We want to sell a six-wheel skid-steer robot with a Kinect depth camera to university labs that write their own navigation code and don't want to build a base first. Expect ten a year, built to order. Bought parts and outside work should stay under €2,000 a robot, and there's no tooling budget. We have lathes, mills and a welding bench. Firms nearby do castings, mouldings, extrusions, sheet and tube work, vacuum forming, printing, plating, gears and circuit boards.

It carries a first-generation Kinect on its own foot: bar 283 mm wide, sole 46 x 64 mm, four blind 3 mm holes 26 x 44 mm apart, tilt 27° each way, picture 57° x 43°, 12 V at 12 W. No part of the robot may show in the picture at any tilt. It also takes a Mini-ITX computer (170 mm square), with its ports in reach without tools, and a USB wireless adapter with two antennas. There's no other payload.

It runs indoors on hard floors and carpet, and crosses cable covers, so leave 35 mm free underneath. Keep it within 570 mm long, 450 mm wide and 330 mm high with the antennas up, and under 20 kg so that one person can lift it. It should do 0.8 m/s and turn on the spot. Supply is 24 V, for 1.5 hours at 80 W average. It must stand a 400 N push on the middle of the nose, and 250 N from a hand leaning on whatever holds the camera. Anyone must be able to stop the wheels by hand, and letting go of that control mustn't start them again. If the computer hangs, they must stop within a second.

The designer's answer:

**What the robot has to withstand**

The parts add up to 18.7 kg. With about 0.3 kg for the leads and the boards' components, I take 19 kg as the working mass, so the weight is 186 N. The worst wheel case is a turn while the robot rests on two wheels. Each then carries 93 N upward and, at a friction of 1, 93 N sideways at the floor. The nose takes 400 N and the camera's support 250 N.

**Decisions**

1. **150 mm wheels, in a row 172 mm apart.** The motors lie on the wheel axes. With 100 mm wheels, a 44 mm motor would hang 50 - 22 = 28 mm above the floor, under the 35 mm asked. Three 200 mm wheels need at least 600 mm of length, over the 570 mm limit. Bought 6 x 2 inch pneumatic wheels on split steel rims fit between these limits, with 22 mm between tyres. There is no suspension; the tyres give a little.

2. **One gearmotor to each wheel.** One motor a side with chains would need 3 x 1.6 = 4.8 N m rated, plus sprockets and tensioners that the user must adjust. Six 24 V motors with 49:1 planetary gearing give 1.6 N m rated and 4.8 N m peak at 122 rpm.
   - Speed: 122/60 x π x 0.15 = 0.96 m/s.
   - Pivot, all wheels loaded alike, friction 1: the end wheels resist with 2/3 x 186 N x 0.172 m = 21.3 N m. Rated drive gives 6 x 1.6/0.075 x 0.181 = 23.2 N m.
   - If the middle pair lifts, each of the other four needs up to about 3.3 N m, which is above rated torque but below peak.

3. **A hub that doesn't rely on the welded wall.** On the gearbox shaft alone, the wheel would hang 60 mm out. That is 93 x (60 + 75) = 12.6 N m, or about 250 MPa in an 8 mm shaft. So each wheel gets its own 12 mm shaft in two flanged bearings, 24.2 mm apart.
   - The outer bearing sees 93 x (46.6 + 75)/24.2 = 470 N, against 1,040 N static.
   - A milled mount inside the wall has one 25.02 mm bore, which centres both the gearbox and the bearing housing. The wall's 25.6 mm hole only clears the housing, so weld distortion can't put the two out of line.
   - The gearbox passes torque alone, through a D-bore that engages 11 mm of its flat.

4. **A welded box of 3 mm 5052 sheet, 416 x 300 x 54 mm.** A frame of 20 mm aluminium profile would add 17 mm a side and bring the tyres to about 442 mm, almost the whole 450 mm. Sheet walls leave room for two motors end to end, with 4.6 mm between the front pair's encoders. Tabs locate every wall, and four gussets stop the side walls folding under the deck. A 1.5 mm belly plate covers the electronics.

5. **A rigid nose bar on three arms.** The bar stands 45 mm ahead of the wall, which puts it 6 mm ahead of the tyres. A 400 N push on the middle arm bends the wall between the deck and a rib along its lower edge, 48 mm apart. Taken as a 48 mm wide strip less the screw hole, that is 4.8 N m / 64 mm³ = 75 MPa. A sprung bumper would take harder hits, but adds guides and length.

6. **The camera on a folded bridge over the computer.** A mast behind the computer would look over the whole robot. At the front, with full downward tilt, the lowest ray falls 48.5° below level and passes the nose bar's front about 155 mm above the floor; that bar's top is at 85.5 mm. The bridge's top is 188 mm up and clears the processor's cooler by 18 mm. The motherboard's ports face forward, ahead of the bridge. The wireless adapter is tied to the bridge's leg and reaches 294 mm; standing on top with its socket it would reach 188 + 39 + 34 + 77 = 338 mm, over the limit.
   - With 250 N on top, 30 mm behind the middle, the weakest place is the 15 x 3 mm strip behind the upper slot. As a pinned portal, the leg's moment there is about 3.4 N m, and the rear strip takes 74% of it: 2.5 N m / 22.5 mm³ = about 110 MPa, against about 190 MPa typical yield. With the load at the rear edge it is about 160 MPa, while the sheet standards guarantee only 130 to 160 MPa.

7. **Two 12 V lead-acid batteries in series.** The price aim decides against lithium, with its protection circuit and charger. Two 12 Ah batteries at about 4 kg each would bring the robot to 21.6 kg. The 9 Ah pair stores 216 Wh, and the task takes 80 x 1.5 = 120 Wh, or 56%. A 7 Ah pair in the same case would save about 0.6 kg, but would have to give 71%, about the most that lead-acid gives at 3.3 A. They lie behind the bridge under a folded bracket. Their cases vary by 1 mm, so 10 mm foam cushions are squeezed to 7 mm.

8. **Stopping.** A latching button on the bridge drops the drive relay. Only a separate reset button, flush with its bezel so that a palm doesn't press it, closes the relay again. An interface board between computer and driver must send zero when orders cease; that timeout isn't in the model yet.

9. **Currents and leads.** Six motors draw 6 x 2.3 = 14 A rated and 6 x 6.5 = 39 A stalled. A dual 25 A driver, limited to 19.5 A a channel, feeds one motor board for each side. A resettable fuse guards each motor. A comb keeps the leads apart between the middle motors, and 18 mm grommets pass a battery plug whole.

**Making ten a year without tooling**

- Deck, walls, gussets, rib, belly plate: laser-cut 5052. The deck's and rib's press-in holes are drilled, and a 1.5 mm relief over the encoders is milled in the deck's drilling set-up.
- Bridge, battery bracket, battery stops: laser-cut and folded, with bend radii of one thickness. Bridge and bracket have 5 mm foot holes for M4, to absorb bend error; the stops have slots.
- Motor mounts: sawn and milled 6061, with wall face and bore in one set-up.
- Bearing housings and bumper arms: turned 6061. Both bearing seats are one bore, made in one chucking.
- Wheel shafts: turned S355 with a broached D-bore. The laser-cut S235 flanges are welded on, then tapped and plated with them.
- Hub caps: turned free-cutting steel, blackened.
- Bumper bar: sawn 6061, drilled and countersunk.
- Camera cradle and cable comb: nylon powder, printed in one build.
- Pads and cushions: cut foam. Power, interface and two motor boards: FR4 from a board house.
- Bought: gearmotors (the front two with encoders), wheels, bearings, circlips, batteries, fuses, driver, converter, computer, drive, camera, adapter, switches, connectors and fasteners.

**Assembly and service**

1. Press nuts and standoffs into deck and rib; weld the box; dress the rib's welds flush.
2. Fit grommets and charge socket, then the bumper. The outer arms' screws are driven through holes in the gussets, before the motors block the way.
3. Lift in each gearmotor on its mount. Push the finished hub through the wall and clamp housing, wall and mount with four screws. Bolt on the wheels.
4. Fit driver, comb, drive, boards and converter.
5. Fit the batteries, pushing the rear stop against them before tightening it. Then fit bracket and motherboard.
6. Build the bridge aside and screw it down behind the camera, where a driver reaches.
7. Tie on the adapter, plug in the leads with the battery fuses out, close the belly, push on the battery terminals and put the fuses in last.

The belly plate comes off with eight screws.

**Check against the brief**

- Cost under €2,000: not costed; bought parts and outside work must be priced before release. Lead-acid batteries, bought wheels and sheet parts serve it.
- No tooling: no made part needs a mould or die of its own, but the shafts' D-bore needs a D-shaped broach. It stays open until a firm offers the bore without a tool charge.
- Kinect fit and clear picture: met at every tilt; at its lowest the picture's edge passes about 40 mm over the USB leads and 70 mm over the nose bar. Its 12 W: met, the converter gives 12 V x 3 A = 36 W.
- Computer, ports and adapter: met; the ports stand 6 mm ahead of the bridge, open to the hand.
- Free height 35 mm: met, 44 mm under the belly screws. Climbing cable covers without suspension: to be tested.
- Length 512 mm, width 408 mm, height 294 mm: met.
- Under 20 kg: 19 kg estimated, which leaves 1 kg for the brakes; to be weighed.
- Speed: met, 0.96 m/s. Turning on the spot: not yet shown, as rated torque leaves only 9% on an assumed friction and an estimated mass; hard floor, carpet, and the weight of the brakes, to be tested.
- 24 V: met. 1.5 hours at 80 W: to be tested. It takes 56% of rated capacity; sales wait for a 1.5 hour run, with the brakes' current included.
- 400 N on the nose: to be tested, as welding softens the wall.
- 250 N on the bridge: missed at the rear edge, where the stress reaches the guaranteed yield. The upper slots must be shortened to widen the strips, and the stress worked out again.
- Hand stop without restart: missed on a ramp, where a stopped robot can roll until it has brakes. On a level floor a relay circuit is planned for it; to be tested. Stop within a second after a hang: to be tested with the firmware.

Trade-offs I accept: a post hit at full speed dents the rigid nose. Only the front wheels are measured. The computer is open to dust.

Besides the bridge's narrow strips, there are two weak points I don't accept:

- There is no parking brake, so a stopped robot can roll down a ramp. The two rear gearmotors need spring-applied brakes that close when the drive relay drops, no wider than the motors and no longer than the front encoders; a maker has yet to be found, and they add cost, weight and current.
- The batteries' tabs carry peak current only for seconds, and a stall can last longer. The driver's current limit and the battery fuses must come down to what the tabs carry continuously, found by a heating test; turning with the middle pair lifted must then be tested too.

**Not yet in the model below**

- Brakes, current limit, battery fuses, wider bridge strips and the interface board's timeout: no release without them.

design.py (build123d, millimetres) builds the pieces and their assembly, and ends with product, the parts list, where each made piece names the folder of its shop programs. Its other words: bodies: what moves as one, the first standing still; joins: how the copies of a body hold; joints: a tree, each at 0 in the pose drawn; holds_by: the pair that keeps a setting, or hand, or load; stops: copies that meet at the end of a range; couples: gears, screws, belts and cables; rolls: how it runs on the floor; cables: drawn only; order: each copy with the way it comes from, and how far; show: about six seconds of the product at work; along: threaded on before the wire is fixed; in_place: wound, tied or threaded where it sits; yearly: how many are made in a year; spec: the ratings, loads, sizes and flows of such a product; aside: pushed off its place meanwhile; drives: what moves each axis; tools: tool points with their payload; unit: two parts of one bought reducer or screw. Part 1 of 3:

FILE: design.py
"""Six-wheel skid-steer robot with a Kinect depth camera. The nose points to -x; the robot's left side is -y."""
import math

from build123d import *


# Running gear
TYRE_D, TYRE_W = 150, 45
AXLE_Z = TYRE_D / 2
AXLE_PITCH = 172
HALF_TRACK = 181
AXLES = (-AXLE_PITCH, 0, AXLE_PITCH)
WHEELS = [  # name, x, side, angle of the valve
    ("front left", AXLES[0], -1, 180), ("middle left", AXLES[1], -1, 0), ("rear left", AXLES[2], -1, 45),
    ("front right", AXLES[0], 1, 45), ("middle right", AXLES[1], 1, 135), ("rear right", AXLES[2], 1, 225)]
TREAD_CUTS, SIDEWALL_NICKS = 45, 60
RIM_T, RIM_BORE = 1.2, 20.2
WHEEL_PCD = 43
VALVE_Z = 5.5

# Holes for screws, press-in fasteners and plugs
CLEAR = {3: 3.4, 4: 4.5, 5: 5.5, 6: 6.6}
CLINCH_HOLE = {3: 4.2, 4: 5.4}
FOOT_HOLE = 5  # M4, with play for the bends
SUNK_HEAD = {5: 11.2, 6: 13.44}  # ISO 10642
CONTACT_GRIP = 0.04  # a socket's springs on its plug or tab

# Chassis
SHEET, THIN_SHEET = 3, 2
CHASSIS_L, CHASSIS_W, CHASSIS_H = 416, 300, 54
DECK_Z = 102
UNDER_Z = DECK_Z - SHEET
SKIRT_Z = DECK_Z - CHASSIS_H
WALL_H = CHASSIS_H - SHEET
WALL_Y = CHASSIS_W / 2 - SHEET  # inner face of a side wall
TAB, CORNER_TAB, TAB_PLAY = 40, 20, 0.2
SIDE_TABS, END_TABS = (-130, 0, 130), (-110, 0, 110)
GUSSET_X, GUSSET_LEG, GUSSET_TAB, GUSSET_TAB_AT, GUSSET_HOLE = AXLE_PITCH / 2, 45, 14, 25, 9
RIB_W, RIB_END_W, RIB_END_L = 20, 9, 29  # along the front wall's lower edge, narrower beside the motor mounts
RIB_NUTS = [(SHEET + 11 - CHASSIS_L / 2, y) for y in (-55, 55)]
BELLY_SIZE, BELLY_T, BELLY_VENT = (CHASSIS_L - SHEET, CHASSIS_W - SHEET), 1.5, (50, 4)

# Wheel drive: lengths run outward from the centre plane
GEAR_RATIO, WHEEL_RPM, RATED_TORQUE, PEAK_TORQUE = 49, 122, 1.6, 4.8
SUPPLY_VOLTS, STALL_AMPS, MOTOR_FUSE_AMPS = 24, 6.5, 2.5  # of one motor
GEARBOX_D, GEARBOX_L, MOTOR_D, MOTOR_L, MOTOR_BOSS_L = 42, 35.7, 44, 60, 12.5
MOTOR_PCD, MOTOR_PILOT_D, MOTOR_SHAFT_D, MOTOR_SHAFT_L, MOTOR_FLAT = 35, 25, 8, 22, 3  # 42 mm gearbox face
MOTOR_TABS, MOTOR_TAB_R = (-87, -92), 25  # from the gearbox face
ENCODER_L, ENCODER_W, ENCODER_T, ENCODER_TAIL = 62.5, 47, 23, 37
RELIEF_SIZE, RELIEF_R, RELIEF_DEPTH = (45, 56), 3.5, 1.5  # in the deck's underside, over both encoders
RELIEF_X = AXLES[0] + ENCODER_TAIL - RELIEF_SIZE[0] / 2
MOUNT_W, MOUNT_H, MOUNT_L, MOUNT_BELOW = 45, 50, 26, AXLE_Z - SKIRT_Z
MOUNT_BORE_D = MOTOR_PILOT_D + 0.02  # H7: one bore centres both the gearbox and the bearing housing
MOUNT_FLOOR, MOUNT_SINK_D, MOUNT_TAP_L, MOUNT_DRILL_L = 6, 7.5, 11, 14
MOUNT_BELLY_AT = (11, 7)  # across the axle, and from the gearbox face
MOTOR_FACE = WALL_Y - MOUNT_L
BEARING_BORE, BEARING_D, BEARING_W, BEARING_FLANGE_D, BEARING_FLANGE_T = 12, 21, 5, 23, 1.1  # F6801 bearing
BEARING_SEAT_D, SHAFT_SEAT_D = BEARING_D - 0.01, BEARING_BORE + 0.005  # M7 and k5
HOUSING_IN, HOUSING_OUT = 133, 160  # its two ends, on which the bearings' flanges lie
HOUSING_PILOT_D, HOUSING_NOSE_D, HOUSING_FLANGE_D, HOUSING_FLANGE_T = MOTOR_PILOT_D - 0.01, 26, 52, 4
WALL_HOLE = 25.6  # clears the housing's pilot
CLIP_T, CLIP_GROOVE_D, CLIP_GROOVE_W = 1, 11.5, 1.1  # DIN 471 circlip 12
CLIP_FACE = HOUSING_IN - BEARING_FLANGE_T - CLIP_GROOVE_W
FLANGE_D, FLANGE_T, FLANGE_ACCESS_D = 60, 5, 8
FLANGE_FACE = HALF_TRACK - RIM_T - FLANGE_T
SHAFT_END = 129
SHAFT_D, SHOULDER_D, SHOULDER_L, SPIGOT_D = 16, 14, 2, 12
SHAFT_GROOVE = CLIP_FACE - SHAFT_END
SHAFT_SHOULDER = HOUSING_OUT + BEARING_FLANGE_T - SHAFT_END
SHAFT_NECK = FLANGE_FACE - SHAFT_END
SHAFT_L = SHAFT_NECK + FLANGE_T + 2
SHAFT_BORE_D, SHAFT_BORE_FLAT, SHAFT_BORE_L = MOTOR_SHAFT_D + 0.05, MOTOR_FLAT + 0.025, 15  # D-bore for the gearbox shaft
SHAFT_MOUTH_D, SHAFT_MOUTH_L, SHAFT_PILOT_D, SHAFT_PILOT_L, SHAFT_TAP_L, SHAFT_DRILL_L = 8.1, 3, 6, 19, 12, 16
CAP_D, CAP_T, CAP_PILOT_D, CAP_PILOT_L, CAP_BORE_D, CAP_BORE_L, CAP_EDGE = 30, 4, 20, 2.2, 12.1, 2.4, 1
LEAD_IN, SEAT_LEAD_IN = 0.5, 0.3

# Bumper
BUMPER_L, BUMPER_H, BUMPER_T, BUMPER_Z = 362, 19, 12, 76
ARM_D, ARM_L, ARM_TAP_L, ARM_DRILL_L = 19, 45, 14, 18
ARMS_Y = (-129, 0, 129)
BUMPER_BACK = -CHASSIS_L / 2 - ARM_L

# Bridge
BRIDGE_X, BRIDGE_L, BRIDGE_W, BRIDGE_H, BRIDGE_FOOT = -116.5, 141, 197, 86, 22
BRIDGE_Z = DECK_Z + BRIDGE_H
SLOT_L, SLOT_W, SLOTS_Z = 111, 18, (26.5, 62.5)
BRIDGE_BOLTS = [(x, side * 113) for x in (0, 55) for side in (-1, 1)]  # behind the camera, where a driver reaches them

# Camera and its cradle
CAMERA_X, TILT_Z, TILT = -159, 218, 27
BAR_W, BAR_BACK_W, BAR_DEPTH, BAR_H, LENS_Z = 283, 216, 54, 35, 30.5
PROJECTOR_Y, LENSES_Y, LENS_D = 63, (12.5, -12.5), 18
FOOT_SOLE, FOOT_WAIST, FOOT_TOP = (46, 64), (56, 78), (22, 22)
FOOT_SCREWS = [(x, y) for x in (-13, 13) for y in (-22, 22)]
CRADLE_W, CRADLE_T, CRADLE_POCKET, CRADLE_LIP_T, CRADLE_LIP_H, CRADLE_LIP_PLAY = 116, 9, 2, 5, 12, 0.5
CRADLE_FRONT = BRIDGE_X - BRIDGE_L / 2 - CRADLE_LIP_PLAY - CRADLE_LIP_T - CAMERA_X
CRADLE_BACK, CRADLE_TONGUE, CRADLE_TONGUE_W = 17, 28, 74
CRADLE_SCREWS = [(x, y) for x in (-19, 8) for y in (-49, 49)]
FOOT_Z = BRIDGE_Z + CRADLE_T - CRADLE_POCKET
SPLITTER_AT, SPLITTER_SIZE = (-90, 18), (45, 26, 14)

# Key switch, stop and reset buttons, and charge socket
KEY_AT, KEY_THREAD, KEY_DEPTH, KEY_EYE = (-60, -73), 12, 26, (4, 14)
KEY_RING_R = 5.5
STOP_AT, STOP_THREAD, STOP_DEPTH, STOP_TRAVEL = (-66, 76), 16, 30, 3  # on the bridge's top
RESET_AT, RESET_THREAD, RESET_DEPTH, RESET_TRAVEL = (-106, 76), 12, 22, 1.5
BRIDGE_SWITCHES = [(KEY_AT, KEY_THREAD), (STOP_AT, STOP_THREAD), (RESET_AT, RESET_THREAD)]
JACK_Z, JACK_THREAD = 58, 8
PANEL_PLAY = 0.2

# Wireless adapter
SOCKET_SIZE = (21, 12, 39)
ADAPTER_AT = (-54, -BRIDGE_W / 2 - SOCKET_SIZE[1] / 2, 183)
ADAPTER_W, ADAPTER_T, ADAPTER_H, STUB_Z = 22, 10, 43, 34
STUB_D, STUB_L, WHIP_L, WHIP_LEANS = 8, 26, 77, (7, 4)
USB_A = (12, 4.5, 12)  # USB type A plug
USB_MOUTH = (USB_A[0], USB_A[1] - CONTACT_GRIP)

# Batteries: 12 V 9 Ah, each size within 1, lying on their sides with the terminals outward
BATTERY_L, BATTERY_W, BATTERY_H = 151, 65, 94
PACK_X, PACK_Y = 56, 13
POLE_X, POLE_Z, POLE_OUT, SPADE_L = -60, 21.5, 5, 16
BRACKET_L, BRACKET_FOOT = 46, 19
PAD_T, PAD_FITTED, PAD_L, PAD_Y = 4, 2.7, 25, 80  # one on each battery, beside the bracket's stiff corner
CUSHION_SIZE, CUSHION_T, CUSHION_FITTED = (42, 20), 10, 7  # two between the batteries and one behind each
CUSHION_X, CUSHION_Y, CUSHION_Z = 50, 29, 14
BRACKET_W = 2 * (BATTERY_H + THIN_SHEET) + CUSHION_FITTED
BRACKET_H = BATTERY_W + PAD_FITTED + THIN_SHEET
BRACKET_BOLTS = [(x, side * 111) for x in (-13, 13) for side in (-1, 1)]
CHOCK_L, CHOCK_BASE, CHOCK_H, CHOCK_LIP, CHOCK_FLARE = 100, 27, 28, 14, 35  # higher than the motherboard, with a lead-in over its edge
CHOCK_SLOTS, CHOCK_TRAVEL = [(18, y) for y in (-35, 35)], 4
CHOCK_FACES = (PACK_X - BATTERY_L / 2, PACK_X + BATTERY_L / 2 + CUSHION_FITTED)
FUSES_AT, FUSE_SIZE, FUSE_EAR = [(64, -126), (138, 140)], (36, 14, 22), 13  # one for each battery
SADDLES_AT, SADDLE_SIZE, SADDLE_HOLE = [(38, -113), (56, 141)], (4, 12, 25), 4.8  # they keep the leads off the bracket's feet
WIRE_TIE_AT = (6, -113, 124)

# Computer: Mini-ITX, measured from the middle of its port edge
PCB = 1.6
ITX, ITX_X, ITX_LIFT = 170, -193, 20
ITX_HOLES = [(10.16, -78.65), (33.02, 78.83), (165.1, -78.65), (165.1, 78.83)]
ITX_TOP = DECK_Z + ITX_LIFT + PCB
AUDIO_Y, NETWORK_Y, USB_Y, PARALLEL_Y, SERIAL_Y, PS2_Y = -69.5, -54, -36.5, 4, (-11, 21), 50
USB_Z, PLUG_L = (4.5, 12.5), 36
PSU_AT, PSU_L, ATX_SOCKET = (117, 62), 52, (49, 7.6, 10)
SATA_AT, CAMERA_HEADER_AT, CPU_HEADER_AT = (90, -62), (56, 10), (31, 62)
SSD_X, SSD_SIZE, SSD_GRID = -95, (70, 100, 7), (61.7, 76.6)  # 2.5 inch drive

# Under the deck
POST_L = 9
BOARD_Z = DECK_Z - POST_L
DRIVER_X, DRIVER_SIZE, DRIVER_SINK_T, DRIVER_GRID, DRIVER_POLE = -93, (80, 65, 21), 7, (70, 55), 8
CONVERTER_AT, CONVERTER_SIZE, CONVERTER_EARS, CONVERTER_EAR_T = (88, 66), (60, 43, 20), 72, 2
POWER_AT, POWER_SIZE, POWER_GRID = (86, -30), (100, 110), (90, 100)
LAMP_AT, LAMP_HOLE = (-13, 45), 10  # the power board's lamp, and its sight hole in the belly plate
INTERFACE_AT, INTERFACE_SIZE, INTERFACE_GRID = (-100, 72), (70, 56), (62, 48)
MOTOR_BOARDS_AT, MOTOR_BOARD_SIZE, MOTOR_BOARD_GRID = [(-60, -72), (-112, -72)], (44, 56), (36, 48)  # for the left and the right motors
CONNECTORS = {  # AMASS and JST: length, width, height of the socket, depth of its mouth, height with the plug in
    "XT60": (15.6, 8.2, 16, 8, 24), "VH": (7.9, 8.5, 11, 7.5, 16.5),
    "XH2": (7.4, 5.8, 7, 5, 9.8), "XH3": (9.9, 5.8, 7, 5, 9.8), "XH4": (12.4, 5.8, 7, 5, 9.8)}
XT60_PITCH, SOCKET_WALL = 7.2, 0.8
SOCKET_PINS = {"XT60": (2, XT60_PITCH, 4.5, 0), "VH": (2, 3.96, 1.7, 0.55),  # count, pitch, hole, and the row's offset from the socket's middle
               **{f"XH{count}": (count, 2.5, 1, 0.5) for count in (2, 3, 4)}}
POWER_PLUGS = {  # kind, x and y from the board's middle, and turn
    "left battery": ("XT60", 5.6, -46, 0), "right battery": ("XT60", 24.6, -46, 0), "driver": ("XT60", 5.6, 44, 0),
    "charge": ("VH", -34, -31, 270), "computer": ("VH", -30, -8, 270), "camera": ("VH", -13, 1, 270),
    "key": ("XH3", -20, -30.5, 270), "stop": ("XH4", -20, 16, 270), "status": ("XH2", -42, 14, 270)}
INTERFACE_PLUGS = {"left encoder": ("XH4", 16, -21.5, 0), "right encoder": ("XH4", 0, -21.5, 0), "driver": ("XH3", -16.5, -21.5, 0),
                   "status": ("XH2", 3.4, 23, 0)}
MOTOR_PLUGS = {"driver": ("XT60", 0, 20, 0), "middle": ("VH", -2, 7, 180), "rear": ("VH", -2, -5, 180), "front": ("VH", -2, -17, 180)}
BOARDS = {"Power board-1": (POWER_AT, POWER_PLUGS), "Interface board-1": (INTERFACE_AT, INTERFACE_PLUGS),
          "Motor board-1": (MOTOR_BOARDS_AT[0], MOTOR_PLUGS), "Motor board-2": (MOTOR_BOARDS_AT[1], MOTOR_PLUGS)}
MOTOR_WIRE, FEED_WIRE, LOW_RUN_Z, FEED_RUN_Z, HIGH_RUN_Z = 2, 3.2, 53, 57, 62
LANES = {  # y, z and width of each way through the comb, between the middle motors
    "rear left": (-19, LOW_RUN_Z, 5), "rear right": (-12, LOW_RUN_Z, 5), "plus": (-DRIVER_POLE / 2, FEED_RUN_Z, FEED_WIRE), "minus": (DRIVER_POLE / 2, FEED_RUN_Z, FEED_WIRE),
    "status": (8.5, HIGH_RUN_Z, 2.6), "computer": (13.5, HIGH_RUN_Z, 4), "stop": (19, HIGH_RUN_Z, 3.6)}
COMB_X, COMB_T, COMB_W, COMB_FOOT, COMB_H = 28, 4, 48, 18, 50
GROMMETS = {"usb": (-46, 78), "front": (-34, 112), "left": (120, -105), "right": (106, 125)}
GROMMET_HOLE, GROMMET_BORE, GROMMET_D = 22, 18, 26  # an XT60 plug passes through

ON_Z = (Align.CENTER, Align.CENTER, Align.MIN)
UNDER = (Align.CENTER, Align.CENTER, Align.MAX)
FROM_X = (Align.MIN, Align.CENTER, Align.MIN)


def grid(size, at=(0, 0)):
    """The four corners of a rectangle about a point."""
    return [(at[0] + i * size[0] / 2, at[1] + j * size[1] / 2) for i in (-1, 1) for j in (-1, 1)]


def bolt_circle(diameter):
    """Four holes on the diagonals."""
    return grid((diameter / math.sqrt(2),) * 2)


def cross(diameter):
    """Four holes on the axes."""
    return [(diameter / 2, 0), (0, diameter / 2), (-diameter / 2, 0), (0, -diameter / 2)]


def shifted(points, x, y=0):
    return [(x + a, y + b) for a, b in points]


# The deck's hole patterns
BRIDGE_NUTS = shifted(BRIDGE_BOLTS, BRIDGE_X)
BRACKET_NUTS = shifted(BRACKET_BOLTS, PACK_X, PACK_Y)
CHOCK_NUTS = [*[(CHOCK_FACES[0] - x + CHOCK_TRAVEL / 2, PACK_Y + y) for x, y in CHOCK_SLOTS],  # at the slots' ends: the front stop can't slide toward the motherboard
              *[(CHOCK_FACES[1] + x, PACK_Y + y) for x, y in CHOCK_SLOTS]]
FUSE_NUTS = shifted(FUSES_AT, 0, -FUSE_EAR)
M4_NUTS = BRIDGE_NUTS + BRACKET_NUTS + CHOCK_NUTS + FUSE_NUTS
M3_NUTS = shifted(ITX_HOLES, ITX_X)
CONVERTER_POSTS = [(CONVERTER_AT[0] + end * CONVERTER_EARS / 2, CONVERTER_AT[1]) for end in (-1, 1)]
BOARD_POSTS = grid(POWER_GRID, POWER_AT) + grid(INTERFACE_GRID, INTERFACE_AT) + [post for at in MOTOR_BOARDS_AT for post in grid(MOTOR_BOARD_GRID, at)]
DRIVER_POSTS = grid(DRIVER_GRID, (DRIVER_X, 0))
POSTS = BOARD_POSTS + CONVERTER_POSTS + DRIVER_POSTS
SSD_SCREWS = grid(SSD_GRID, (SSD_X, 0))
BELLY_SCREWS = [(x - side * MOUNT_BELLY_AT[0], side * (MOTOR_FACE + MOUNT_BELLY_AT[1])) for _, x, side, _ in WHEELS] + RIB_NUTS


def half_section(*points):
    """A closed section of (radius, height) points, to be revolved about z."""
    with BuildSketch(Plane.XZ) as section:
        Polygon(*points, align=None)
    return section.sketch


def bent_section(plane, middle, thickness):
    """Sheet folded along a middle line, with an inside radius of one thickness."""
    with BuildSketch(plane) as section:
        with BuildLine():
            FilletPolyline(*middle, radius=1.5 * thickness)
        trace(line_width=thickness)
    return section.sketch


def hat_line(width, height, foot, thickness):
    """The middle line of a hat section with these outside sizes."""
    leg, low, high = (width - thickness) / 2, thickness / 2, height - thickness / 2
    return [(-width / 2 - foot, low), (-leg, low), (-leg, high), (leg, high), (leg, low), (width / 2 + foot, low)]


# ---------------------------------------------------------------- chassis

def deck_blank():
    with BuildSketch() as blank:
        Rectangle(CHASSIS_L, CHASSIS_W)
        with Locations(*[(x, side * CHASSIS_W / 2) for x in SIDE_TABS for side in (-1, 1)]):
            Rectangle(TAB + TAB_PLAY, 2 * SHEET, mode=Mode.SUBTRACT)
        with Locations(*[(end * CHASSIS_L / 2, y) for y in END_TABS for end in (-1, 1)]):
            Rectangle(2 * SHEET, TAB + TAB_PLAY, mode=Mode.SUBTRACT)
        with Locations(*grid((2 * GUSSET_X, 2 * (WALL_Y - GUSSET_TAB_AT)))):
            Rectangle(SHEET + TAB_PLAY, GUSSET_TAB + TAB_PLAY, mode=Mode.SUBTRACT)
        with Locations(*GROMMETS.values()):
            Circle(GROMMET_HOLE / 2, mode=Mode.SUBTRACT)
        with Locations(*SADDLES_AT):
            Circle(SADDLE_HOLE / 2, mode=Mode.SUBTRACT)
    return blank.sketch


def make_deck():
    with BuildPart() as deck:
        extrude(deck_blank(), SHEET)
        with Locations((0, 0, SHEET)):
            with Locations(*M4_NUTS):
                Hole(CLINCH_HOLE[4] / 2)
            with Locations(*M3_NUTS, *POSTS):
                Hole(CLINCH_HOLE[3] / 2)
            with Locations(*SSD_SCREWS):
                Hole(CLEAR[3] / 2)
        with BuildSketch():
            with Locations((RELIEF_X, 0)):
                RectangleRounded(*RELIEF_SIZE, RELIEF_R)
        extrude(amount=RELIEF_DEPTH, mode=Mode.SUBTRACT)
    return deck.part


def side_wall_blank():
    """The axles lie on y = 0."""
    middle, top = SKIRT_Z + WALL_H / 2 - AXLE_Z, UNDER_Z - AXLE_Z
    with BuildSketch() as blank:
        with Locations((0, middle)):
            Rectangle(CHASSIS_L, WALL_H)
        with Locations(*[(x, top) for x in SIDE_TABS]):
            Rectangle(TAB, 2 * SHEET)
        with Locations((-CHASSIS_L / 2, middle), (CHASSIS_L / 2, middle)):
            Rectangle(2 * SHEET, CORNER_TAB + TAB_PLAY, mode=Mode.SUBTRACT)
        with Locations((-GUSSET_X, top - GUSSET_TAB_AT), (GUSSET_X, top - GUSSET_TAB_AT)):
            Rectangle(SHEET + TAB_PLAY, GUSSET_TAB + TAB_PLAY, mode=Mode.SUBTRACT)
        with Locations(*[(x, 0) for x in AXLES]):
            Circle(WALL_HOLE / 2, mode=Mode.SUBTRACT)
            with Locations(*bolt_circle(WHEEL_PCD)):
                Circle(CLEAR[4] / 2, mode=Mode.SUBTRACT)
    return blank.sketch


def make_side_wall():
    with BuildPart() as wall:
        extrude(side_wall_blank(), SHEET)
    return wall.part


def end_wall_blank(holes, diameter):
    """The lower edge lies on y = 0."""
    with BuildSketch() as blank:
        with Locations((0, WALL_H / 2)):
            Rectangle(2 * WALL_Y, WALL_H)
            Rectangle(CHASSIS_W, CORNER_TAB)
        with Locations(*[(y, WALL_H) for y in END_TABS]):
            Rectangle(TAB, 2 * SHEET)
        with Locations(*holes):
            Circle(diameter / 2, mode=Mode.SUBTRACT)
    return blank.sketch


def make_front_wall():
    with BuildPart() as wall:
        extrude(end_wall_blank([(y, BUMPER_Z - SKIRT_Z) for y in ARMS_Y], CLEAR[5]), SHEET)
        with Locations(*[(y, 0) for y in END_TABS]):
            Box(TAB + TAB_PLAY, 2 * SHEET, SHEET, align=ON_Z, mode=Mode.SUBTRACT)  # notches for the rib's tabs
    return wall.part


def nose_rib_blank():
    """It lies as in the chassis, behind the front wall."""
    with BuildSketch() as blank:
        with Locations((SHEET - CHASSIS_L / 2, 0)):
            Rectangle(RIB_END_W, 2 * WALL_Y, align=(Align.MIN, Align.CENTER))
            Rectangle(RIB_W, 2 * (WALL_Y - RIB_END_L), align=(Align.MIN, Align.CENTER))
            with Locations(*[(0, y) for y in END_TABS]):
                Rectangle(2 * SHEET, TAB)
        fillet(blank.vertices().filter_by(lambda v: abs(v.Y) == WALL_Y - RIB_END_L), 2)
    return blank.sketch


def make_nose_rib():
    with BuildPart() as rib:
        extrude(nose_rib_blank(), SHEET)
        with Locations(*RIB_NUTS):
            Hole(CLINCH_HOLE[4] / 2)
    return rib.part


def make_belly_plate():
    with BuildPart() as plate:
        with BuildSketch():
            RectangleRounded(*BELLY_SIZE, 4)
            with Locations(*BELLY_SCREWS):
                Circle(FOOT_HOLE / 2, mode=Mode.SUBTRACT)
            with Locations(*[(x, side * (MOTOR_FACE - GEARBOX_L - MOTOR_L / 4)) for _, x, side, _ in WHEELS]):
                with GridLocations(12, 0, 2, 1):  # vents and drains, under the closed motor cans
                    SlotOverall(*BELLY_VENT, rotation=90, mode=Mode.SUBTRACT)
            with Locations(*shifted([LAMP_AT], *POWER_AT)):
                Circle(LAMP_HOLE / 2, mode=Mode.SUBTRACT)
        extrude(amount=BELLY_T)
    return plate.part


def make_rear_wall():
    with BuildPart() as wall:
        extrude(end_wall_blank([(0, JACK_Z - SKIRT_Z)], JACK_THREAD + PANEL_PLAY), SHEET)
    return wall.part


def make_gusset():
    clip, toe = 6, 8  # the clipped corner clears the deck's weld
    with BuildPart() as gusset:
        with BuildSketch():
            Polygon((clip, 0), (GUSSET_LEG, 0), (GUSSET_LEG, toe), (toe, GUSSET_LEG), (0, GUSSET_LEG), (0, clip), align=None)
            with Locations((GUSSET_TAB_AT, 0)):
                Rectangle(GUSSET_TAB, 2 * SHEET)
            with Locations((0, GUSSET_TAB_AT)):
                Rectangle(2 * SHEET, GUSSET_TAB)
            with Locations((WALL_Y - ARMS_Y[-1], UNDER_Z - BUMPER_Z)):
                Circle(GUSSET_HOLE / 2, mode=Mode.SUBTRACT)  # lets a driver through to the outer bumper arm's screw
        extrude(amount=SHEET)
    return gusset.part


def make_bumper_bar():
    with BuildPart() as bar:
        Box(BUMPER_L, BUMPER_H, BUMPER_T, align=ON_Z)
        with Locations(*[(y, 0, BUMPER_T) for y in ARMS_Y]):
            CounterSinkHole(CLEAR[5] / 2, SUNK_HEAD[5] / 2, counter_sink_angle=90)
    return bar.part


def make_bumper_arm():
    with BuildPart() as arm:
        Cylinder(ARM_D / 2, ARM_L, align=ON_Z)
        chamfer(arm.edges().filter_by(GeomType.CIRCLE), LEAD_IN)
        for end in (Plane.XY.offset(ARM_L), -Plane.XY):
            with Locations(end):  # M5
                Cylinder(5 / 2, ARM_TAP_L, align=UNDER, mode=Mode.SUBTRACT)
                Cylinder(4.2 / 2, ARM_DRILL_L, align=UNDER, mode=Mode.SUBTRACT)
    return arm.part


# ---------------------------------------------------------------- wheel drive

def make_motor_mount():
    """The gearbox lies on z = 0 and the side wall on the other face; y points up."""
    with BuildPart() as mount:
        with Locations((0, -MOUNT_BELOW)):
            Box(MOUNT_W, MOUNT_H, MOUNT_L, align=(Align.CENTER, Align.MIN, Align.MIN))
        Hole(MOUNT_BORE_D / 2)
        chamfer(mount.edges().filter_by(GeomType.CIRCLE), SEAT_LEAD_IN)
        with Locations((0, 0, MOUNT_L)):
            with Locations(*cross(MOTOR_PCD)):
                CounterBoreHole(CLEAR[4] / 2, MOUNT_SINK_D / 2, MOUNT_L - MOUNT_FLOOR)
        belly = Pos(MOUNT_BELLY_AT[0], -MOUNT_BELOW, MOUNT_BELLY_AT[1]) * Rot(90, 0, 0)
        with Locations(*[Pos(x, y, MOUNT_L) for x, y in bolt_circle(WHEEL_PCD)], belly):  # M4
            Cylinder(4 / 2, MOUNT_TAP_L, align=UNDER, mode=Mode.SUBTRACT)
            Cylinder(3.3 / 2, MOUNT_DRILL_L, align=UNDER, mode=Mode.SUBTRACT)
    return mount.part


def make_bearing_housing():
    """Its flange lies on the side wall at z = 0; one bore holds both F6801 bearings."""
    inner, outer, c = HOUSING_IN - CHASSIS_W / 2, HOUSING_OUT - CHASSIS_W / 2, SEAT_LEAD_IN
    seat, pilot, nose, flange = BEARING_SEAT_D / 2, HOUSING_PILOT_D / 2, HOUSING_NOSE_D / 2, HOUSING_FLANGE_D / 2
    with BuildPart() as housing:
        revolve(half_section(
            (seat, inner + c), (seat + c, inner), (pilot - LEAD_IN, inner), (pilot, inner + LEAD_IN), (pilot, 0), (flange - c, 0), (flange, c),
            (flange, HOUSING_FLANGE_T - c), (flange - c, HOUSING_FLANGE_T), (nose, HOUSING_FLANGE_T), (nose, outer - c), (nose - c, outer),
            (seat + c, outer), (seat, outer - c)), Axis.Z)
        with Locations(*bolt_circle(WHEEL_PCD)):
            Hole(CLEAR[4] / 2)
    return housing.part


def d_bore():
    """The section that takes the 8 mm gearbox shaft, with its flat toward -y."""
    with BuildSketch() as section:
        Circle(SHAFT_BORE_D / 2)
        with Locations((0, -SHAFT_BORE_FLAT)):
            Rectangle(SHAFT_BORE_D, SHAFT_BORE_D, align=(Align.CENTER, Align.MAX), mode=Mode.SUBTRACT)
    return section.sketch


def make_wheel_shaft():
    """The bored end, which takes the gearbox shaft, lies on z = 0; the seat fits F6801 bearings."""
    seat, groove, shoulder, body, spigot, c = SHAFT_SEAT_D / 2, CLIP_GROOVE_D / 2, SHOULDER_D / 2, SHAFT_D / 2, SPIGOT_D / 2, LEAD_IN
    with BuildPart() as shaft:
        revolve(half_section(
            (0, 0), (seat - c, 0), (seat, c), (seat, SHAFT_GROOVE), (groove, SHAFT_GROOVE), (groove, SHAFT_GROOVE + CLIP_GROOVE_W), (seat, SHAFT_GROOVE + CLIP_GROOVE_W),
            (seat, SHAFT_SHOULDER), (shoulder, SHAFT_SHOULDER), (shoulder, SHAFT_SHOULDER + SHOULDER_L), (body, SHAFT_SHOULDER + SHOULDER_L),
            (body, SHAFT_NECK), (spigot, SHAFT_NECK), (spigot, SHAFT_L - c), (spigot - c, SHAFT_L), (0, SHAFT_L)), Axis.Z)
        with Locations(-Plane.XY):  # the broach's pilot, with room for its chips, and a round mouth
            Hole(SHAFT_PILOT_D / 2, SHAFT_PILOT_L)
            CounterSinkHole(SHAFT_MOUTH_D / 2, MOTOR_SHAFT_D / 2 + c, SHAFT_MOUTH_L, 90)
        extrude(d_bore(), SHAFT_BORE_L, mode=Mode.SUBTRACT)
        with Locations((0, 0, SHAFT_L)):  # M6 for the hub cap
            Cylinder(6 / 2, SHAFT_TAP_L, align=UNDER, mode=Mode.SUBTRACT)
            Cylinder(5 / 2, SHAFT_DRILL_L, align=UNDER, mode=Mode.SUBTRACT)
    return shaft.part


def wheel_flange_blank():
    with BuildSketch() as blank:
        Circle(FLANGE_D / 2)
        Circle((SPIGOT_D + TAB_PLAY) / 2, mode=Mode.SUBTRACT)
        with Locations(*cross(WHEEL_PCD)):  # the wall screws and their driver pass through these
            Circle(FLANGE_ACCESS_D / 2, mode=Mode.SUBTRACT)
    return blank.sketch


def make_wheel_flange():
    with BuildPart() as flange:
        extrude(wheel_flange_blank(), FLANGE_T)
        with Locations(*bolt_circle(WHEEL_PCD)):
            Hole(5 / 2)  # M5
    return flange.part


def make_hub_cap():
    """It bears on the rim at z = 0, and its pilot centres the rim on the shaft."""
    pilot, bore, c = CAP_PILOT_D / 2, CAP_BORE_D / 2, SEAT_LEAD_IN
    with BuildPart() as cap:
        revolve(half_section(
            (0, CAP_BORE_L - CAP_PILOT_L), (bore, CAP_BORE_L - CAP_PILOT_L), (bore, c - CAP_PILOT_L), (bore + c, -CAP_PILOT_L),
            (pilot - c, -CAP_PILOT_L), (pilot, c - CAP_PILOT_L), (pilot, 0), (CAP_D / 2, 0),
            (CAP_D / 2, CAP_T - CAP_EDGE), (CAP_D / 2 - CAP_EDGE, CAP_T), (0, CAP_T)), Axis.Z)
        with Locations((0, 0, CAP_T)):
            CounterSinkHole(CLEAR[6] / 2, SUNK_HEAD[6] / 2, counter_sink_angle=90)
    return cap.part


def make_gearbox():
    """The ring gear with its bearing plate; the face lies on z = 0."""
    with BuildPart() as box:
        Cylinder(GEARBOX_D / 2, GEARBOX_L, align=UNDER)
        Cylinder(MOTOR_PILOT_D / 2, 2, align=ON_Z)
        chamfer(box.edges().filter_by(GeomType.CIRCLE).sort_by(Axis.Z)[-1], 0.4)
        Hole((MOTOR_SHAFT_D + 0.06) / 2)
        with Locations((0, 0, -9)):
            Cylinder(17, 24, align=UNDER, mode=Mode.SUBTRACT)
        with Locations(*cross(MOTOR_PCD)):
            Cylinder(4 / 2, 7.5, align=UNDER, mode=Mode.SUBTRACT)
    return box.part


def make_gearbox_output():
    """Three stages of carrier and planets, and the shaft with its flat toward -y."""
    with BuildPart() as output:
        with Locations((0, 0, MOTOR_SHAFT_L)):
            Cylinder(MOTOR_SHAFT_D / 2, MOTOR_SHAFT_L + 10, align=UNDER)
        chamfer(output.edges().sort_by(Axis.Z)[-1], LEAD_IN)
        with Locations((0, -MOTOR_FLAT - 1, MOTOR_SHAFT_L)):
            Box(MOTOR_SHAFT_D, 2, 15, align=UNDER, mode=Mode.SUBTRACT)
        for stage in range(3):
            with Locations((0, 0, -9.1 - 7.8 * stage)):
                Cylinder(15, 2.5, align=UNDER)
                with PolarLocations(10.4, 3, 90):
                    Cylinder(6.3, 7.8, align=UNDER)
    return output.part


def make_motor_can():
    """Can, magnets and brush cap, placed from the gearbox face; the tabs point to +x."""
    back = -GEARBOX_L - MOTOR_L
    with BuildPart() as can:
        with Locations((0, 0, back)):
            Cylinder(MOTOR_D / 2, MOTOR_L, align=ON_Z)
            chamfer(can.edges().filter_by(GeomType.CIRCLE), 1)
            Cylinder(8, MOTOR_BOSS_L, align=UNDER)
        with Locations((0, 0, back + 4)):
            Cylinder(MOTOR_D / 2 - 2, MOTOR_L - 7, align=ON_Z, mode=Mode.SUBTRACT)
        with BuildSketch(Plane.XY.offset(back + 19)):
            Circle(MOTOR_D / 2 - 1)
            Circle(14.5, mode=Mode.SUBTRACT)
            Rectangle(12, MOTOR_D, mode=Mode.SUBTRACT)
        extrude(amount=33)
        with Locations((0, 0, back - MOTOR_BOSS_L + 1)):
            Cylinder(4.06 / 2, MOTOR_L + MOTOR_BOSS_L, align=ON_Z, mode=Mode.SUBTRACT)
        with Locations(*[(MOTOR_TAB_R - 2, 0, z) for z in MOTOR_TABS]):
            Box(4, 2.8, 2.8)
    return can.part


def make_armature():
    """Shaft, commutator, wound core and sun pinion, placed from the gearbox face."""
    back = -GEARBOX_L - MOTOR_L
    with BuildPart() as armature:
        revolve(half_section(
            (0, back - 10), (2, back - 10), (2, back + 4.1), (6, back + 4.1), (6, back + 14), (11, back + 15), (11, back + 20),
            (14, back + 20), (14, back + 51), (11, back + 51), (11, back + 55), (4, back + 56.9), (2, back + 56.9),
            (2, -GEARBOX_L + 3), (3.9, -GEARBOX_L + 3), (3.9, -GEARBOX_L + 8), (0, -GEARBOX_L + 8)), Axis.Z)
        with Locations((0, 0, back + 20)):
            with PolarLocations(13, 7):
                Box(3, 2, 31, align=ON_Z, mode=Mode.SUBTRACT)
    return armature.part


def make_encoder():
    """It sits on the motor's back at z = 0, with its tail toward +x."""
    with BuildPart() as encoder:
        with BuildSketch():
            Circle(ENCODER_W / 2)
            Rectangle(ENCODER_TAIL, ENCODER_W, align=(Align.MIN, Align.CENTER))
            with Locations((ENCODER_TAIL - ENCODER_L, 0)):
                RectangleRounded(12, 22, 4, align=(Align.MIN, Align.CENTER))
        extrude(amount=-ENCODER_T)
        fillet(encoder.edges().filter_by(Axis.Z).group_by(Axis.X)[-1], 3)
        Cylinder(8, MOTOR_BOSS_L, align=UNDER, mode=Mode.SUBTRACT)
    return encoder.part


def make_bearing_outer_ring():
    """With its balls and seals; the flange lies on z = 0."""
    with BuildPart() as ring:
        with Locations((0, 0, BEARING_FLANGE_T)):
            Cylinder(BEARING_D / 2, BEARING_W, align=UNDER)
            chamfer(ring.edges().sort_by(Axis.Z)[0], 0.3)
            Cylinder(BEARING_FLANGE_D / 2, BEARING_FLANGE_T, align=UNDER)
            Cylinder(19 / 2, 0.3, align=UNDER, mode=Mode.SUBTRACT)  # the seal lies below the face
        Hole(15 / 2)
    return ring.part


def make_bearing_inner_ring():
    with BuildPart() as ring:
        with Locations((0, 0, BEARING_FLANGE_T)):
            Cylinder(14.9 / 2, BEARING_W, align=UNDER)
        Hole(BEARING_BORE / 2)
        chamfer(ring.edges().filter_by(GeomType.CIRCLE).group_by(SortBy.RADIUS)[0], 0.3)
    return ring.part


def make_circlip():
    with BuildPart() as clip:
        with BuildSketch():
            Circle(CLIP_GROOVE_D / 2 + 1.8)
            with Locations((0, 7.2)):
                RectangleRounded(8, 3.6, 1.2)
            Circle(CLIP_GROOVE_D / 2, mode=Mode.SUBTRACT)
            Rectangle(1.2, BEARING_D, align=(Align.CENTER, Align.MIN), mode=Mode.SUBTRACT)
            with Locations((-2.3, 7.3), (2.3, 7.3)):
                Circle(1.7 / 2, mode=Mode.SUBTRACT)
        extrude(amount=CLIP_T)
    return clip.part


# ---------------------------------------------------------------- wheel: 6 x 2 inch, about z, its middle on z = 0

def make_inner_rim():
    with BuildPart() as rim:
        with BuildSketch(Plane.XZ):
            with BuildLine():
                FilletPolyline((RIM_BORE / 2, RIM_T / 2), (31.5, RIM_T / 2), (34.5, 13), (37, 16.2), (41.7, 17.4), radius=2.5)
            trace(line_width=RIM_T)
        revolve(axis=Axis.Z)
        with Locations(*bolt_circle(WHEEL_PCD)):
            Hole(CLEAR[5] / 2)
    return rim.part


def make_outer_rim():
    with BuildPart() as rim:
        add(make_inner_rim())
        with Locations(Pos(32, 0, VALVE_Z) * Rot(0, 90, 0)):
            Cylinder(3.2, 8, mode=Mode.SUBTRACT)
    return rim.part


def make_tyre():
    r, w = TYRE_D / 2, TYRE_W / 2
    with BuildPart() as tyre:
        with BuildSketch(Plane.XZ):
            with BuildLine():
                Polyline((41, 12), (34.5, 10.3), (35.1, 12.8), (37.4, 15.7), (42.2, 16.9))
                Spline((42.2, 16.9), (47, w - 2), (57, w), (r - 7, w - 1.8))
                RadiusArc((r - 7, w - 1.8), (r - 2, w - 6.5), 8)
                Spline((41, 12), (48, w - 5.8), (57, w - 4), (r - 9.5, w - 6), (r - 6, w - 11))
                mirror(about=Plane.XZ)
                ThreePointArc((r - 2, w - 6.5), (r, 0), (r - 2, 6.5 - w))
                ThreePointArc((r - 6, w - 11), (r - 5, 0), (r - 6, 11 - w))
            make_face()
            with Locations(*[(x, side * (w - drop)) for x, drop in ((51, 0.9), (53.5, 0.6), (56, 0.4), (63, 0.6)) for side in (-1, 1)]):
                Circle(0.7)  # sidewall rings
            with Locations(*[(r - drop, side * z) for z, drop in ((4, 0), (11.5, 0.9)) for side in (-1, 1)]):
                Rectangle(3.6, 1.4, mode=Mode.SUBTRACT)  # grooves between the ribs
        revolve(axis=Axis.Z)
        cuts = [Rot(0, 0, 180 / TREAD_CUTS * (row % 2)) * Pos(r - drop, 0, z) * Rot(30 * (-1) ** row, 0, 0)
                for row, (z, drop) in enumerate(((-16.5, 2.4), (-7.7, 0.2), (0, 0), (7.7, 0.2), (16.5, 2.4)))]
        with PolarLocations(0, TREAD_CUTS):
            with Locations(*cuts):
                Box(3, 1.2, 5, mode=Mode.SUBTRACT)
        with PolarLocations(59.5, SIDEWALL_NICKS):  # the serrated band between the rings
            with Locations((0, 0, -w), (0, 0, w)):
                Box(4, 1.2, 1.2, mode=Mode.SUBTRACT)
    return tyre.part


def make_inner_tube():
    with BuildPart() as tube:
        with BuildSketch(Plane.XZ):
            with Locations((52.5, 0)):
                Ellipse(17.5, 15.5)
                Ellipse(16.3, 14.3, mode=Mode.SUBTRACT)
        revolve(axis=Axis.Z)
    return tube.part


def make_valve_stem():
    knee, tip = Vector(27, 0, VALVE_Z), Vector(24, -8, 20.5)
    with BuildPart() as valve:
        with BuildLine() as stem:
            FilletPolyline((35.5, 0, VALVE_Z), knee, tip, radius=4)
        with BuildSketch(Plane(stem.line @ 0, z_dir=stem.line % 0)):
            Circle(2.4)
        sweep()
        with BuildSketch(Plane(tip, z_dir=knee - tip)):
            Circle(3.1)  # dust cap
        extrude(amount=9)
    return valve.part


# ---------------------------------------------------------------- bridge, battery mounts and cradle

def make_bridge():
    with BuildPart() as bridge:
        extrude(bent_section(Plane.YZ, hat_line(BRIDGE_W, BRIDGE_H, BRIDGE_FOOT, SHEET), SHEET), BRIDGE_L / 2, both=True)
        with BuildSketch(Plane.XZ):
            with Locations(*[(0, z) for z in SLOTS_Z]):
                SlotOverall(SLOT_L, SLOT_W)
        extrude(amount=BRIDGE_W, both=True, mode=Mode.SUBTRACT)
        with Locations(*BRIDGE_BOLTS):
            Hole(FOOT_HOLE / 2)
        with Locations(*shifted(CRADLE_SCREWS + FOOT_SCREWS, CAMERA_X - BRIDGE_X)):
            Hole(CLEAR[3] / 2)
        for (x, y), size in BRIDGE_SWITCHES:
            with Locations((x - BRIDGE_X, y)):
                Hole((size + PANEL_PLAY) / 2)
    return bridge.part


def make_battery_bracket():
    with BuildPart() as bracket:
        extrude(bent_section(Plane.YZ, hat_line(BRACKET_W, BRACKET_H, BRACKET_FOOT, THIN_SHEET), THIN_SHEET), BRACKET_L / 2, both=True)
        with Locations(*BRACKET_BOLTS):
            Hole(FOOT_HOLE / 2)
    return bracket.part


def make_battery_stop():
    """The batteries bear on x = 0; the lip flares away from them."""
    half, flare = THIN_SHEET / 2, math.radians(CHOCK_FLARE)
    tip = (half + CHOCK_LIP * math.sin(flare), CHOCK_H + CHOCK_LIP * math.cos(flare))
    with BuildPart() as stop:
        extrude(bent_section(Plane.XZ, [tip, (half, CHOCK_H), (half, half), (CHOCK_BASE, half)], THIN_SHEET), CHOCK_L / 2, both=True)
        with BuildSketch():
            with Locations(*CHOCK_SLOTS):
                SlotCenterToCenter(CHOCK_TRAVEL, CLEAR[4])
        extrude(amount=THIN_SHEET, mode=Mode.SUBTRACT)
    return stop.part


def make_battery_pad():
    with BuildPart() as pad:
        with BuildSketch():
            RectangleRounded(BRACKET_L - 4, PAD_L, 3)
        extrude(amount=PAD_T)
    return pad.part


def make_battery_cushion():
    with BuildPart() as cushion:
        with BuildSketch():
            RectangleRounded(*CUSHION_SIZE, 3)
        extrude(amount=CUSHION_T)
    return cushion.part


def make_camera_cradle():
    """It lies on the bridge at z = 0, under the camera's neck; its lip hooks over the bridge's front edge."""
    with BuildPart() as cradle:
        with Locations((CRADLE_FRONT, 0, 0)):
            Box(CRADLE_BACK - CRADLE_FRONT, CRADLE_W, CRADLE_T, align=FROM_X)
            Box(CRADLE_TONGUE - CRADLE_FRONT, CRADLE_TONGUE_W, CRADLE_T, align=FROM_X)
            Box(CRADLE_LIP_T, CRADLE_W, CRADLE_LIP_H, align=(Align.MIN, Align.CENTER, Align.MAX))
        fillet([e for e in cradle.edges().filter_by(Axis.Z) if e.center().Z > 0 and e.center().X > 0], 2)
        with BuildSketch(Plane.XY.offset(CRADLE_T - CRADLE_POCKET)):
            RectangleRounded(FOOT_SOLE[0] + 0.6, FOOT_SOLE[1] + 0.6, 4)
        with BuildSketch(Plane.XY.offset(CRADLE_T)):
            RectangleRounded(FOOT_SOLE[0] + 2.6, FOOT_SOLE[1] + 2.6, 5)
        loft(mode=Mode.SUBTRACT)
        with Locations(*CRADLE_SCREWS, *FOOT_SCREWS):
            Hole(CLEAR[3] / 2)
    return cradle.part


# ---------------------------------------------------------------- camera: about its tilt axis

def make_camera_foot():
    sole = FOOT_Z - TILT_Z
    with BuildPart() as foot:
        for z, size, radius in ((sole, FOOT_SOLE, 6), (sole + 15, FOOT_WAIST, 7), (5, FOOT_TOP, 7)):
            with BuildSketch(Plane.XY.offset(z)):
                RectangleRounded(*size, radius)
        loft(ruled=True)
        with BuildSketch(Plane.XY.offset(sole + 13.5)):  # the seam between base and cover
            Rectangle(*[size + 2 for size in FOOT_WAIST])
            RectangleRounded(*[size - 2.5 for size in FOOT_WAIST], 6, mode=Mode.SUBTRACT)
        extrude(amount=0.6, mode=Mode.SUBTRACT)
        Box(18, 12.4, 14, mode=Mode.SUBTRACT)
        Cylinder(2.55, 18.2, rotation=(90, 0, 0), mode=Mode.SUBTRACT)
        with Locations(*[(x, y, sole) for x, y in FOOT_SCREWS]):
            Cylinder(3 / 2, 9, align=ON_Z, mode=Mode.SUBTRACT)
        with Locations(Pos(FOOT_SOLE[0] / 2, 0, sole + 9) * Rot(0, 90, 0)):
            Cylinder(3.2, 9, align=ON_Z)  # strain relief
    return foot.part


def make_camera_bar():
    front, back = -BAR_DEPTH / 2, BAR_DEPTH / 2
    with BuildPart() as bar:
        for x, width, height, radius in (
                (front, BAR_W - 6, BAR_H - 6, 7), (front + 1, BAR_W - 2, BAR_H - 2.5, 8.5), (front + 4, BAR_W, BAR_H, 9.5),
                (back - 5, BAR_BACK_W + 8, BAR_H - 0.5, 8), (back - 1.5, BAR_BACK_W + 2, BAR_H - 3, 7), (back, BAR_BACK_W - 4, BAR_H - 7, 5)):
            with BuildSketch(Plane.YZ.offset(x)):
                with Locations((0, LENS_Z)):
                    RectangleRounded(width, height, radius)
        loft(ruled=True)
        with BuildSketch(Plane.YZ.offset(front + 4.5)):  # the seam behind the front cover
            with Locations((0, LENS_Z)):
                Rectangle(BAR_W + 2, BAR_H + 2)
                RectangleRounded(BAR_W - 2.5, BAR_H - 1.2, 9, mode=Mode.SUBTRACT)
        extrude(amount=0.6, mode=Mode.SUBTRACT)
        slant = math.degrees(math.atan2((BAR_W - BAR_BACK_W - 8) / 2, BAR_DEPTH - 9))
        with Locations(*[Pos(0, side * (BAR_W + BAR_BACK_W + 7) / 4, LENS_Z + z) * Rot(0, 0, -side * slant) for side in (-1, 1) for z in (-6, -2, 2, 6)]):
            Box(36, 4, 1.6, mode=Mode.SUBTRACT)  # vents in both ends
        with BuildSketch(Plane.YZ.offset(front)):
            with Locations(*[(y, LENS_Z) for y in (PROJECTOR_Y, *LENSES_Y)]):
                Circle(LENS_D / 2)
            with Locations(((PROJECTOR_Y + LENSES_Y[0]) / 2, LENS_Z)):
                Circle(1.5)  # status lamp
        extrude(amount=2, mode=Mode.SUBTRACT)
        with BuildSketch(Plane.XY.offset(LENS_Z - BAR_H / 2 - 1)):
            with Locations(*[(front + 14, side * (70 + 6 * k)) for k in range(9) for side in (-1, 1)]):
                Rectangle(14, 2)  # microphone grille
        extrude(amount=2.5, mode=Mode.SUBTRACT)
        Cylinder(5.2, LENS_Z, align=ON_Z)  # neck
        Cylinder(6, 12, rotation=(90, 0, 0))
        Cylinder(2.5, 18, rotation=(90, 0, 0))
    return bar.part


def make_camera_window():
    with BuildPart() as window:
        Cylinder(LENS_D / 2, 1.2, align=ON_Z)
        with Locations((0, 0, 1.2)):
            Cone(4.5, 3, 0.6, align=ON_Z)
    return window.part


def make_camera_splitter():
    with BuildPart() as splitter:
        Box(*SPLITTER_SIZE, align=UNDER)
        fillet(splitter.edges().filter_by(Axis.Z), 3)
    return splitter.part


# ---------------------------------------------------------------- wireless adapter

def make_usb_socket():
    """The end of an extension lead; its mouth lies on z = 0."""
    with BuildPart() as socket:
        Box(*SOCKET_SIZE, align=UNDER)
        chamfer(socket.edges().filter_by(Axis.Z), 1.5)
        with Locations((0, 0, -SOCKET_SIZE[2])):
            Cone(3.5, 5.5, 12, align=UNDER)
        Box(*USB_MOUTH, USB_A[2], align=UNDER, mode=Mode.SUBTRACT)
    return socket.part


def make_wireless_adapter():
    with BuildPart() as adapter:
        Box(ADAPTER_W, ADAPTER_T, ADAPTER_H, align=ON_Z)
        chamfer(adapter.edges().filter_by(Axis.Y).group_by(Axis.Z)[-1], 3)
        fillet(adapter.faces().sort_by(Axis.Y)[0].edges() + adapter.faces().sort_by(Axis.Y)[-1].edges(), 1)
        Box(*USB_A, align=UNDER)
        for end in (-1, 1):  # each swivel's bore, with a quarter slot for the stub's lug
            with BuildSketch(Plane.YZ.offset(end * ADAPTER_W / 2)):
                with Locations((0, STUB_Z)):
                    Circle(2.05)
            extrude(amount=-end * 7, mode=Mode.SUBTRACT)
            with BuildSketch(Plane.YZ.offset(end * (ADAPTER_W / 2 - 4))):
                with Locations((0.75, STUB_Z - 0.75)):
                    Rectangle(4.5, 4.5, align=(Align.MAX, Align.MIN))
            extrude(amount=-end * 3, mode=Mode.SUBTRACT)
    return adapter.part


def make_antenna_stub():
    """It runs along +x from the adapter's side."""
    with BuildPart() as stub:
        with BuildSketch(Plane.YZ):
            Circle(STUB_D / 2)
        extrude(amount=STUB_L - STUB_D / 2 - 0.6)
        with BuildSketch(Plane.YZ):
            Circle(2)
        extrude(amount=-6.9)
        with Locations((-5.5, 0, 0)):
            Box(2.8, 1.5, 3.4, align=ON_Z)
        with Locations((STUB_L - 2, 0, 0)):
            Box(8, 2.4, 4)  # tongue of the knuckle
    return stub.part


def make_antenna_whip():
    with BuildPart() as whip:
        with Locations((0, 0, -STUB_D / 2)):
            Cone(STUB_D / 2 + 0.4, 3.5, WHIP_L + STUB_D / 2, align=ON_Z)
        fillet(whip.edges().sort_by(Axis.Z)[-1], 2.8)
        Box(2 * STUB_D, 2.4, 6, mode=Mode.SUBTRACT)
        with Locations((0, 0, 18)):
            Torus(STUB_D / 2 + 0.2, 0.4, mode=Mode.SUBTRACT)  # the seam between knuckle and sheath
    return whip.part

def make_cable_tie():
    """Drawn tight round the socket and the bridge's rear web."""
    band, width = 1.2, 4.8
    x, y = SOCKET_SIZE[0] / 2, SOCKET_SIZE[1] / 2
    slot, edge = (BRIDGE_X + length / 2 - ADAPTER_AT[0] for length in (SLOT_L - 0.7, BRIDGE_L))
    with BuildPart() as tie:
        with BuildSketch():
            held = Polygon((-x, -y), (x, -y), (x, y - 1.5), (x - 1.5, y), (edge, y), (edge, y + SHEET), (slot, y + SHEET), (slot, y), (1.5 - x, y), (-x, y - 1.5), align=None)
            offset(amount=band)
            add(held, mode=Mode.SUBTRACT)
        extrude(amount=width / 2, both=True)
        with Locations((SOCKET_SIZE[0] / 2 + 3.5, -4, 0)):
            Box(6, 5, 7)
    return tie.part


def make_wire_tie():
    """Round the key switch's pair of wires, which run along x."""
    with BuildPart() as tie:
        with BuildSketch(Plane.YZ):
            Circle(3.2)
            with Locations((-4, 0)):
                Rectangle(3, 4)
            Circle(2.2, mode=Mode.SUBTRACT)
        extrude(amount=2.5 / 2, both=True)
    return tie.part


# ---------------------------------------------------------------- switches: the panel's face lies on z = 0

def make_key_switch():
    with BuildPart() as switch:
        Cylinder(KEY_THREAD / 2, KEY_DEPTH - 4, align=UNDER)
        Cone(7.5, 6.5, 1.5, align=ON_Z)
        with Locations((0, -2, -KEY_DEPTH), (0, 2, -KEY_DEPTH)):
            Box(7, 0.8, 4, align=ON_Z)
        with Locations((0, 0, 1.5)):
            Cylinder(3.05, 14, align=UNDER, mode=Mode.SUBTRACT)
        with Locations((-0.75, -0.75, -12.5)):
            Box(4.9, 4.9, 3, align=(Align.MIN,) * 3, mode=Mode.SUBTRACT)  # quarter slot for the plug's lug
    return switch.part


def make_key():
    with BuildPart() as key:
        with Locations((0, 0, 1.5)):
            Cylinder(3, 13.9, align=UNDER)
        with Locations((0, 0, -12.4)):
            Box(4, 1.5, 2.8, align=FROM_X)
        with BuildSketch(Plane.XZ) as bow:
            Polygon((-2.5, 1.5), (2.5, 1.5), (2.5, 3), (6, 5), (8, 17), (-8, 17), (-6, 5), (-2.5, 3), align=None)
            fillet(bow.vertices().group_by(Axis.Y)[-1], 2)
        extrude(amount=0.9, both=True)
        with Locations(Pos(KEY_EYE[0], 0, KEY_EYE[1]) * Rot(90, 0, 0)):
            Hole(1.5)
    return key.part


def make_key_ring():
    with BuildPart() as ring:
        Torus(KEY_RING_R, 0.5)
    return ring.part


def make_stop_switch():
    with BuildPart() as switch:
        Cylinder(STOP_THREAD / 2, STOP_DEPTH - 4, align=UNDER)
        Cylinder(10.5, 5, align=ON_Z)
        with Locations((0, -2, -STOP_DEPTH), (0, 2, -STOP_DEPTH)):
            Box(5, 0.8, 4, align=ON_Z)
        with Locations((0, 0, 5)):
            Cylinder(4.05, 6, align=UNDER, mode=Mode.SUBTRACT)
        Cylinder(5.55, 2 + STOP_TRAVEL, align=UNDER, mode=Mode.SUBTRACT)
    return switch.part


def make_stop_button():
    with BuildPart() as button:
        revolve(half_section((0, -2), (5.5, -2), (5.5, 0), (4, 0), (4, 10), (12, 11), (12, 19), (0, 19)), Axis.Z)
        fillet(button.edges().filter_by(GeomType.CIRCLE).sort_by(Axis.Z)[-1], 5)
    return button.part


def make_reset_switch():
    with BuildPart() as switch:
        Cylinder(RESET_THREAD / 2, RESET_DEPTH - 4, align=UNDER)
        Cone(7.5, 6.5, 2, align=ON_Z)
        with Locations((0, -2, -RESET_DEPTH), (0, 2, -RESET_DEPTH)):
            Box(4, 0.8, 4, align=ON_Z)
        Cylinder(4.05, 2, align=ON_Z, mode=Mode.SUBTRACT)
        Cylinder(4.85, 2 + RESET_TRAVEL, align=UNDER, mode=Mode.SUBTRACT)
    return switch.part


def make_reset_button():
    """It lies flush with its bezel, so that a palm on the stop button doesn't press it."""
    with BuildPart() as button:
        revolve(half_section((0, -2), (4.8, -2), (4.8, 0), (4, 0), (4, 2), (0, 2)), Axis.Z)
    return button.part


def make_charge_socket():
    with BuildPart() as socket:
        revolve(half_section((0, -13), (3.25, -13), (3.25, -8), (JACK_THREAD / 2, -8), (JACK_THREAD / 2, 0), (5, 0), (5, 2),
                             (2.85, 2), (2.85, -7), (1, -7), (1, 0), (0, 0)), Axis.Z)
    return socket.part


# ---------------------------------------------------------------- batteries

def make_battery():
    """The base lies on y = 0 and the lid toward -y; the positive tab is the upper one."""
    with BuildPart() as battery:
        Box(BATTERY_L, BATTERY_H, BATTERY_W, align=(Align.CENTER, Align.MAX, Align.CENTER))
        fillet(battery.edges().filter_by(Axis.Y), 3)
        with BuildSketch(Plane.XZ.offset(BATTERY_H - 10)):  # the lid's seam
            Rectangle(BATTERY_L + 2, BATTERY_W + 2)
            RectangleRounded(BATTERY_L - 1, BATTERY_W - 1, 2.5, mode=Mode.SUBTRACT)
        extrude(amount=1, mode=Mode.SUBTRACT)
        with BuildSketch(Plane.XZ.offset(BATTERY_H)):  # vent cover
            with Locations((12, 0)):
                RectangleRounded(112, 24, 3)
        extrude(amount=-0.5, mode=Mode.SUBTRACT)
        for z in (-POLE_Z, POLE_Z):  # 6.3 x 0.8 tabs
            with Locations((POLE_X - 1, -BATTERY_H, z)):
                Box(2, POLE_OUT + 0.4, 6.3, align=(Align.CENTER, Align.MAX, Align.CENTER))
            with Locations((POLE_X + 4, -BATTERY_H - POLE_OUT, z)):
                Box(8, 0.8, 6.3)
    return battery.part


def make_fuse_holder():
    """Its cap pulls off upward, and its ear points to -y."""
    with BuildPart() as holder:
        Box(*FUSE_SIZE[:2], 15, align=ON_Z)
        Box(26, 12, FUSE_SIZE[2], align=ON_Z)
        fillet(holder.edges().filter_by(Axis.Z), 2)
        with BuildSketch():
            with Locations((0, -FUSE_EAR / 2)):
                SlotCenterToCenter(FUSE_EAR, 11, rotation=90)
            with Locations((0, -FUSE_EAR)):
                Circle(CLEAR[4] / 2, mode=Mode.SUBTRACT)
        extrude(amount=THIN_SHEET)
    return holder.part


def make_wire_saddle():
    """It stands on the deck at z = 0; wires are pushed in through its top."""
    length, width, height = SADDLE_SIZE
    post, barb = SADDLE_HOLE / 2, 0.4
    with BuildPart() as saddle:
        with BuildSketch(Plane.YZ):
            with Locations((0, height / 2)):
                RectangleRounded(width, height, 2)
                RectangleRounded(width - 3, height - 4, 1.5, mode=Mode.SUBTRACT)
                Rectangle(1, height, align=(Align.CENTER, Align.MIN), mode=Mode.SUBTRACT)
        extrude(amount=length / 2, both=True)
        revolve(half_section((0, -SHEET - 4), (post - 1, -SHEET - 4), (post + barb, -SHEET), (post, -SHEET), (post, 0), (0, 0)), Axis.Z)
        with Locations((0, 0, -0.5)):
            Box(1.6, 2 * SADDLE_HOLE, SHEET + 4, align=UNDER, mode=Mode.SUBTRACT)
    return saddle.part


def make_spade_connector():
    with BuildPart() as spade:
        Box(10, 4.4, 9.5, align=(Align.MIN, Align.CENTER, Align.CENTER))
        fillet(spade.edges().filter_by(Axis.X), 1.5)
        with BuildSketch(Plane.YZ.offset(10)):
            Circle(2.6)
        extrude(amount=SPADE_L - 10)
        Box(8, 0.8 - CONTACT_GRIP, 6.3, align=(Align.MIN, Align.CENTER, Align.CENTER), mode=Mode.SUBTRACT)
    return spade.part


# ---------------------------------------------------------------- computer: each part stands on z = 0, ports toward -x

def make_motherboard():
    with BuildPart() as board:
        Box(ITX, ITX, PCB, align=(Align.MIN, Align.CENTER, Align.MAX))
        with Locations(*ITX_HOLES):
            Hole(4 / 2)
        with Locations((115, -25)):
            Box(28, 28, 3, align=ON_Z)  # chipset
        with Locations(SATA_AT):
            Box(16, 7, 7, align=ON_Z)
        with Locations(PSU_AT):
            Box(*ATX_SOCKET, align=ON_Z)
        with Locations(CAMERA_HEADER_AT, CPU_HEADER_AT):
            Box(10, 6, 8, align=ON_Z)  # headers
        with Locations(*[(92, y) for y in range(-45, 0, 10)]):
            Cylinder(3.2, 10, align=ON_Z)  # capacitors
    return board.part
